Hi, we'd like to add a reusable sealing mat for 96-well plates. It's for chromatography labs whose plates hold raised glass inserts. They use throwaway covers now and want one they can wash and put back on. It has to stop spills, evaporation and carry-over in storage and on a shaker. A sampling needle of 0.5 to 0.8 mm must get through at any well with 6 N or less, and the hole should close behind it. It goes on by hand with nothing else on the bench: no glue, heater or clamp. Keep it under 50 N of thumb force at any one spot, and under 25 N to pull off. It must be obvious which way round it goes.

The plate is the standard 127.76 x 85.48 mm, with wells at 9 mm pitch, A1 centred 14.38 and 11.24 mm from the edges, and a cut corner at H1. The inserts are fixed 8 mm glass tubes with a 6.0 +-0.1 mm bore and rounded lips, standing at least 3 mm above the deck. They hold 800 microlitres and get 500 at most. Stay inside the plate's footprint and add no more than 2.5 mm above the glass, or covered plates won't go back in the racks. Samples are in water or ethanol. Covered plates go into a -80 C freezer but are never heated. Off the plate, the mat gets detergent, 70% ethanol, dilute bleach and a 121 C autoclave, and should last 30 rounds.

We expect 100,000 a year. Aim for 1.50 euros each to make, tooling included, and no more than 30 g, because material will be a good part of that. We're a general polymer shop: thermoplastic and rubber presses, extrusion, die cutting, thermoforming, bonding and a toolroom, with the usual suppliers for compounds, films, machined parts and metalwork.

**Design reasoning**

**What 96 glass mouths ask for**

Each well is a rigid bore of 5.9 to 6.1 mm. The glass is 8 mm across at 9 mm pitch, so neighbours stand 1 mm apart. The seal must hold itself on against three things: air trapped as it goes on, the drag of a needle coming out, and shrinkage in the freezer. It must also go on under a thumb and come off again. These pull in opposite directions, so the fit in the bore is the heart of the job.

**Inside the glass, not over it**

A flat sheet on the lips is cheapest, but a 30 g sheet weighs 0.3 N, and I expect a withdrawn needle to drag with about 0.6 N. With no clamp or glue allowed, it lifts.

Caps gripping the outside of the tubes would share the 1 mm gaps. To be squeezed 0.25 mm from each side, a shared wall would have to be 1.5 mm thick and lose a third of that between two rigid tubes. A plug in the bore gives up only 0.5 mm in 6.5, so it should go on more easily.

So each well gets a plug in its bore: 96 of them, 8 by 12, on one flexible web. A barrel 2.6 mm high seals, and a 1.7 mm cone ahead of it finds the mouth. The tip reaches 4.3 mm below the lip. The 300 microlitres of headspace is 10.6 mm deep in a 6 mm bore, so the tip stays clear of the sample.

**How tight: between the freezer and the thumb**

The barrel is 6.5 mm across at its shoulder, held to +-0.1 mm, so it is 0.3 to 0.7 mm tight. From 20 to -80 C, silicone shrinks by about 0.0003 x 100 x 6.5 = 0.2 mm and the glass hardly at all. The loosest pair keeps 0.1 mm. A 6.3 mm barrel could start only 0.1 mm tight and would be loose in the cold.

A solid plug would press on the glass with 1.4 MPa x 0.25 / (3.25 x 0.5) = 0.22 MPa, taking 1.4 MPa for rubber of 35 Shore A. Hollowed to a wall of 1.3 to 1.4 mm over most of its height, it acts more like a thick tube: 1.4 x 0.25 / (3.26 x 1.56) = 0.07 MPa. The hollow cuts the push to something a thumb can manage. The closed cone and the thick foot stiffen so short a tube, so I estimate 6.3 N of radial force and 5 N of dry grip per plug.

Trapped air pushes back. The barrel sweeps 73.5 microlitres into a space that is then about 210, which gives 0.101 x 73.5 / 210 = 0.035 MPa, or 1 N over the bore. At the loosest fit I estimate 2.2 N of grip at a friction of 0.6. That covers the air and 0.6 N of needle drag.

The barrel is smooth, with no sealing ribs, so it washes clean. Its draft is only 0.5 degrees, which changes the diameter by 0.05 mm over its height. At 2 degrees that would be 0.18 mm, nearly half the spread of the fit.

**A way through for the needle**

The hollow opens to the back as a pocket 4 mm wide. After 3.9 mm it funnels down to 0.9 mm, just over the largest needle, and ends at a membrane 0.6 mm thick. The needle is led to the axis and pierces only that membrane. I estimate 3 N to go through. The membrane is left unslit, which saves an operation and keeps each well closed until its plug is first pierced.

**Stopping on the lip, clear of the deck**

A collar 7.9 mm across and 1 mm high surrounds each barrel's foot. Its flat face runs from about 3.4 to 3.7 mm radius, and the crest of the rounded lip is at 3.5 mm, so the glass lands squarely on it.

The web is 0.8 mm thick. It bends so that a thumb can seat a few plugs at a time, and stretches to take up pitch error. At 1.5 mm it would bring the mat to about 32 g and use all of the 2.5 mm allowed above the glass.

A rim about 3 mm wide stands 3 mm above the web, to stiffen the edge and give fingers a hold. It reaches 2 mm past the collar faces. With the lips 3 mm above the deck, 1 mm of air remains, so the rim can't hold the plugs out. Along the long sides it clears the glass by 1.5 mm.

The grid looks the same after half a turn, so one corner is cut by 5.7 mm to match the plate's at H1. Each plug then returns to its own well.

**One rubber, one shot**

Thermoplastic elastomers risk taking a set in the autoclave, and EPDM goes stiff well above -80 C. Silicone is the best fit for both ends, though it too stiffens in the freezer, and it stands up to the washing agents. At 45 Shore A, four plugs pushed in together at the tightest fit would take about 62 N, over the 50 N allowed. At 35 Shore A it is 0.7 times as stiff, which makes 62 x 0.7 = 43 N, so I choose that. It is coloured blue throughout.

The cost aim speaks against a bonded barrier film and any second material. Compression moulding has the cheaper tool, but it needs blanks laid in by hand, cures slowly and leaves more flash. At 100,000 a year I choose injected liquid silicone. If a cycle takes a minute, that is about 1,700 press hours, which suits one single-cavity tool.

The process shapes the part in several ways:

- Plugs are sunk in the moving plate and pockets stand as pins on the fixed one. Pockets have 2 degrees of draft, so the pins draw first.
- The 96 blind tips would trap air, so the tool is evacuated before the shot.
- Round-topped beads, 1.1 mm wide and 0.75 mm high, run along every row and column to the rim. They lead rubber and air from collar to collar, and stay 0.25 mm below the collar faces.
- The gate is in the middle of the back, between four plugs, so its scar never meets a sample. A faint pad 0.1 mm high lies opposite.
- The plates part on the outer wall, 1.3 mm up from the back, at a 0.1 mm step that hides a small mismatch. Flash stays away from the barrels.
- The roots of collars and barrels are broken by 0.1 mm against tearing.

**From press to bag**

Nothing is bought but compound, pigment and bags, and nothing is assembled. The mat is moulded, peeled from the tool, trimmed round the outer wall, post-cured lying on its flat back, washed, checked for pitch and barrel diameter, and bagged.

**Check against the brief**

- **Footprint:** met, 123 x 80 mm over the widest point, inside the plate's 127.76 x 85.48 mm.
- **Height above the glass:** met, 1.8 mm with the collars down, and about 2.1 mm with the 0.3 mm of spring-back I estimate at the tightest fit.
- **Mass:** met, about 21.5 cm3 x 1.15 = 25 g, against 30 g.
- **Way round:** met, by the cut corner.
- **Thumb force, 50 N:** to be tested. A thumb easily covers four plugs. I estimate 7.7 N a plug as the shoulders enter, so 31 N for four at the nominal fit and about 43 N at the tightest. The price of the soft rubber is grip: the 2.2 N at the loosest fit is above the 1.6 N of air and needle drag, but with less to spare when wet. At -80 C it drops to about 2.2 x 0.1 / 0.3 = 0.7 N, before any stiffening. The trapped air pushes less as it cools; how much less in a full, frozen well has to be worked out. If the grip falls short, the barrel must be held closer than +-0.1 mm. Both cases have to be tested before release, and so does the push, since the 43 N rests on an estimate.
- **Pull-off, 25 N:** to be tested. Three plugs at 3.7 N give 11 N, or about 15 N at the tightest fit.
- **Needle, 6 N, and closing behind it:** to be tested; estimated at 3 N for a 0.7 mm needle. The 0.8 mm one will need more, so it has to be in the test.
- **Sealing in storage and shaking:** to be tested. Wet plugs at the loosest fit have little grip to spare over the trapped air, so the glass should be dry. Overfilled wells push back harder.
- **Evaporation and carry-over:** not shown. Silicone lets water and ethanol vapour through, so the loss has to be worked out for the storage time, and weighed with plugs whole and pierced. If it is too high, the membrane must be thicker or get a barrier. Silicone can also take up sample, so washed mats need a check with blanks.
- **-80 C:** to be tested. 0.1 mm of squeeze remains, but the rubber also stiffens.
- **Washing, autoclave and 30 rounds:** to be tested.
- **Cost:** not costed. One material, one shot, no insert and no slitting serve it, but the sum against 1.50 euros, tooling included, is due before the tool is ordered.

Two limits come with these choices. Silicone swells in hexane and chlorinated solvents, so the mat is for the water and ethanol samples named. A friction fit is not for heating on the plate.

design.py (build123d, millimetres) builds the pieces and their assembly, and ends with product, the parts list, where each made piece names the folder of its shop programs. Its other words: bodies: what moves as one, the first standing still; order: each copy with the way it comes from, and how far; yearly: how many are made in a year; spec: the ratings, loads, sizes and flows of such a product.

FILE: design.py
"""Sealing mat for a 96-well plate with raised glass inserts: one silicone moulding, lying on its back with the plugs up."""
from math import pi, radians, tan

from build123d import *


# Plug grid: mates with the wells of a 96-well plate, ANSI/SLAS 4-2004
PITCH = 9
COLUMNS, ROWS = 12, 8

# The mate is a chromatography plate that holds glass inserts fast. The mat isn't for plain plates with flush 7 mm wells.
INSERT_BORE, BORE_TOL = 6, 0.1  # 8 x 1 tube with a fire-polished lip
INSERT_PROUD = 3  # least height of the lips over the deck: the rim hangs 1 clear when the collars land
INSERT_UL, FILL_UL = 800, 500  # microlitres to the brim, and of sample at most

# Web and rim: within the plate's footprint, ANSI/SLAS 1-2004
LENGTH, WIDTH = 123, 80
WEB = 0.8
RIM_W, RIM_H = 3, 3.8
CORNER_R = 1.5
CORNER_CUT = 5.7  # goes over the plate's cut corner at H1
EDGE_R, ROOT_R = 0.3, 0.2
DRAFT = 2
SEAM_Z, SEAM_STEP = 1.3, 0.1  # the mould parts at this step in the outer wall, which hides a mismatch of its plates
BEAD_W, BEAD_H = 1.1, 0.75
GATE_PAD_D = 3
GATE_PAD_H = 0.1

# Plug: the cone leads in, the barrel seals, the collar stops on the insert's lip
PLUG_D, PLUG_H = 6.5, 2.6  # held to 0.1: 0.3 to 0.7 tight in the insert, of which -80 C takes 0.2
PLUG_DRAFT = 0.5
CONE_H, TIP_D = 1.7, 1.3
COLLAR_D, COLLAR_H, COLLAR_R = 7.9, 1, 0.2
ROOT_BREAK = 0.1  # blends at the roots of collar and barrel, against tearing, drawn as chamfers

# Pocket behind each plug: it lets the barrel flex and funnels a needle to the membrane
POCKET_D, POCKET_TIP_D = 4, 0.9  # leaves a wall of 1.3 to 1.4, squeezed by 0.25
FUNNEL_H = 1.6
MEMBRANE = 0.6  # the thinnest wall

COLLAR_Z = WEB + COLLAR_H
SHOULDER_Z = COLLAR_Z + PLUG_H
TIP_Z = SHOULDER_Z + CONE_H
LEAN = tan(radians(DRAFT))
WELLS = GridLocations(PITCH, PITCH, COLUMNS, ROWS).locations


def outline(inset=0, radius=0):
    """The mat's plan with its cut corner, so far inside the outer wall."""
    with BuildSketch() as plan:
        Rectangle(LENGTH, WIDTH)
        chamfer(plan.vertices().group_by(Axis.X)[-1].sort_by(Axis.Y)[0], CORNER_CUT)
        if inset:
            offset(amount=-inset, kind=Kind.INTERSECTION)
        if radius:
            fillet(plan.vertices(), radius)
    return plan.sketch


def revolved(*corners):
    """A round body from the corners of its half section: radius, height and rounding."""
    with BuildPart() as part:
        with BuildSketch(Plane.XZ):
            with BuildLine():
                FilletPolyline([corner[:2] for corner in corners], radius=[corner[2] for corner in corners], close=True)
            make_face()
        revolve(axis=Axis.Z)
    return part.part


def plug():
    """Collar, barrel and cone, standing on the web."""
    collar, barrel = COLLAR_D / 2, PLUG_D / 2 + PLUG_H * tan(radians(PLUG_DRAFT))
    return revolved((0, WEB, 0), (collar + ROOT_BREAK, WEB, 0), (collar, WEB + ROOT_BREAK, 0),
                    (collar - COLLAR_H * LEAN, COLLAR_Z, COLLAR_R),
                    (barrel + ROOT_BREAK, COLLAR_Z, 0), (barrel, COLLAR_Z + ROOT_BREAK, 0),
                    (PLUG_D / 2, SHOULDER_Z, EDGE_R), (TIP_D / 2, TIP_Z, 0), (0, TIP_Z, 0))


def pocket():
    """The hollow of one plug, open to the back."""
    depth = TIP_Z - MEMBRANE - FUNNEL_H
    return revolved((0, 0, 0), (POCKET_D / 2, 0, 0), (POCKET_D / 2 - depth * LEAN, depth, 0),
                    (POCKET_TIP_D / 2, TIP_Z - MEMBRANE, 0), (0, TIP_Z - MEMBRANE, 0))


def tray():
    """The room inside the rim, from the web up."""
    floor = Pos(0, 0, WEB) * outline(RIM_W)
    with BuildPart() as part:
        extrude(floor, RIM_H)
        draft(part.faces().filter_by(Axis.Z, reverse=True), Plane.XY.offset(WEB), -DRAFT)
        fillet(part.edges().group_by(Axis.Z)[0], ROOT_R)
    return part.part


def make_mat():
    one_plug, one_pocket, room = plug(), pocket(), tray()
    back = Pos(0, 0, SEAM_Z) * outline(0, CORNER_R)
    rim = Pos(0, 0, SEAM_Z) * outline(SEAM_STEP, CORNER_R - SEAM_STEP)
    with BuildPart() as mat:
        # Web and rim, drafted both ways from the seam
        extrude(back, -SEAM_Z)
        draft(mat.faces().filter_by(Axis.Z, reverse=True), Plane.XY.offset(SEAM_Z), -DRAFT)
        extrude(rim, RIM_H - SEAM_Z, taper=DRAFT)
        levels = mat.edges().group_by(Axis.Z)
        fillet(levels[0] + levels[-1], EDGE_R)
        add(room, mode=Mode.SUBTRACT)

        # Round-topped beads along the rows and the columns, from rim to rim
        for plane, count, span in ((Plane.YZ, ROWS, LENGTH), (Plane.XZ, COLUMNS, WIDTH)):
            with BuildSketch(plane):
                with Locations((0, WEB)), GridLocations(PITCH, 0, count, 1):
                    Rectangle(BEAD_W, BEAD_H - BEAD_W / 2, align=(Align.CENTER, Align.MIN))
                    with Locations((0, BEAD_H - BEAD_W / 2)):
                        Circle(BEAD_W / 2)
            extrude(amount=(span - RIM_W) / 2, both=True)

        # Pad opposite the gate
        with BuildSketch(Plane.XY.offset(WEB)):
            Circle(GATE_PAD_D / 2)
        extrude(amount=GATE_PAD_H)

        # Hollow plugs
        with Locations(WELLS):
            add(one_plug)
            add(one_pocket, mode=Mode.SUBTRACT)
    return mat.part


if __name__ == "__main__":
    mat = make_mat()
    assembly = Compound(children=[
        Location((0, 0, 0)) * mat,  # Mat-1
    ])

# Forces in N for one plug of 35 Shore A, dry, with friction 0.8
ENTRY = 7.7  # the shoulder folds in past the insert's lip
GRIP = 5  # the barrel presses on the bore with 6.3; 2.2 is left at the loosest fit and friction 0.6
PULL = 3.7  # a plug that is pulled by its root thins and lets go sooner
PIERCE, DRAG = 3, 0.6  # needle through the membrane
BORE_AREA = pi * INSERT_BORE ** 2 / 4
CONE_UL, SWEPT_UL = BORE_AREA * CONE_H / 3, BORE_AREA * PLUG_H
AIR = round(0.101 * SWEPT_UL / (INSERT_UL - FILL_UL - CONE_UL - SWEPT_UL) * BORE_AREA, 1)  # 35 kPa over the largest fill

# The mat bends: a thumb seats four plugs at a time, and three pull at once when it is peeled from a corner
THUMB, PEELING = 4, 3
GRAMS = 25
WEIGHT = round(GRAMS * 9.81 / 1000, 2)
FIRST_X = (COLUMNS - 1) * PITCH / 2
CORNER = [(LENGTH - CORNER_CUT) / 2, (CORNER_CUT - WIDTH) / 2, SEAM_Z]
PRESS = [[0, 0], [1, THUMB * ENTRY], [1.3, THUMB * GRIP], [PLUG_H - 0.2, THUMB * (GRIP + AIR)], [PLUG_H, THUMB * ENTRY]]
PEEL = [[round(CORNER[0] - FIRST_X + k * PITCH + past, 1), round(plugs * PULL, 1)]
        for k in range(COLUMNS) for past, plugs in ((0, 1), (PLUG_H, PEELING))]
PLATE = (f"96-well plate with glass inserts: bore {INSERT_BORE} +-{BORE_TOL}, lips {INSERT_PROUD} or more above the deck, "
         f"{INSERT_UL - FILL_UL} microlitres or more of headspace")
NEEDLE, MEMBRANE_AT = "sampling needle 0.7", [FIRST_X, PITCH / 2, TIP_Z - MEMBRANE]

product = {
    "name": "96-well plate sealing mat",
    "yearly": 100000,
    "pieces": {"Mat": {"folder": "mat", "material": "silicone", "finish": "#0175de rubber"}},
    "bodies": {"mat": ["Mat-1"]},
    "order": [{"put": ["Mat-1"]}],
    "spec": {
        "size": [LENGTH, WIDTH, TIP_Z],
        "grams": GRAMS,
        "mates": [["Mat-1", "wells 96"], ["Mat-1", "pitch 9"]],
        "wetted": ["Mat-1"],
        "meets": ["water", "ethanol", "bleach", "autoclave"],
        "range_c": [-80, 121],  # frozen on the plate, autoclaved off it
        "acts": [
            {"act": "lift", "mate": "bench", "from": 0, "to": WIDTH, "grip": "Mat-1",
             "at": [0, (RIM_W - WIDTH) / 2, RIM_H], "by": ["weight"],
             "curve": [[0, 0], [WIDTH, WEIGHT]], "source": "worked"},
            # The mat is turned over for the other acts; their places are given as it is drawn
            {"act": "press four plugs in", "mate": PLATE, "from": 0, "to": PLUG_H, "grip": "Mat-1",
             "at": [FIRST_X - PITCH / 2, 0, 0], "hold": PLATE,
             "by": ["plugs squeezed in the inserts", "back pressure", "collars on the lips"],
             "curve": PRESS, "source": "worked"},
            # The hand holds the needle, not the mat: grip names what the needle acts on
            {"act": "pierce a plug", "mate": NEEDLE, "from": 0, "to": 6, "grip": "Mat-1",
             "at": MEMBRANE_AT, "hold": PLATE, "by": ["membrane stretched and punctured", "needle friction"],
             "curve": [[0, 0], [2, PIERCE], [2.2, DRAG], [6, DRAG]], "source": "estimated"},
            {"act": "draw the needle out", "mate": NEEDLE, "from": 0, "to": 6, "grip": "Mat-1",
             "at": MEMBRANE_AT, "hold": PLATE, "by": ["needle friction"],
             "curve": [[0, 0], [0.5, DRAG], [5.5, DRAG], [6, 0]], "source": "estimated"},
            # From the outer wall at the cut corner. Travel is the length peeled, with a peak for each column;
            # in storage the trapped air has seeped out through the silicone and no longer helps
            {"act": "seal peel", "mate": PLATE, "from": 0, "to": LENGTH - CORNER_CUT, "grip": "Mat-1",
             "at": CORNER, "hold": PLATE, "by": ["plugs squeezed in the inserts"],
             "curve": [[0, 0], *PEEL, [LENGTH - CORNER_CUT, WEIGHT]], "source": "worked"},
        ],
    },
}
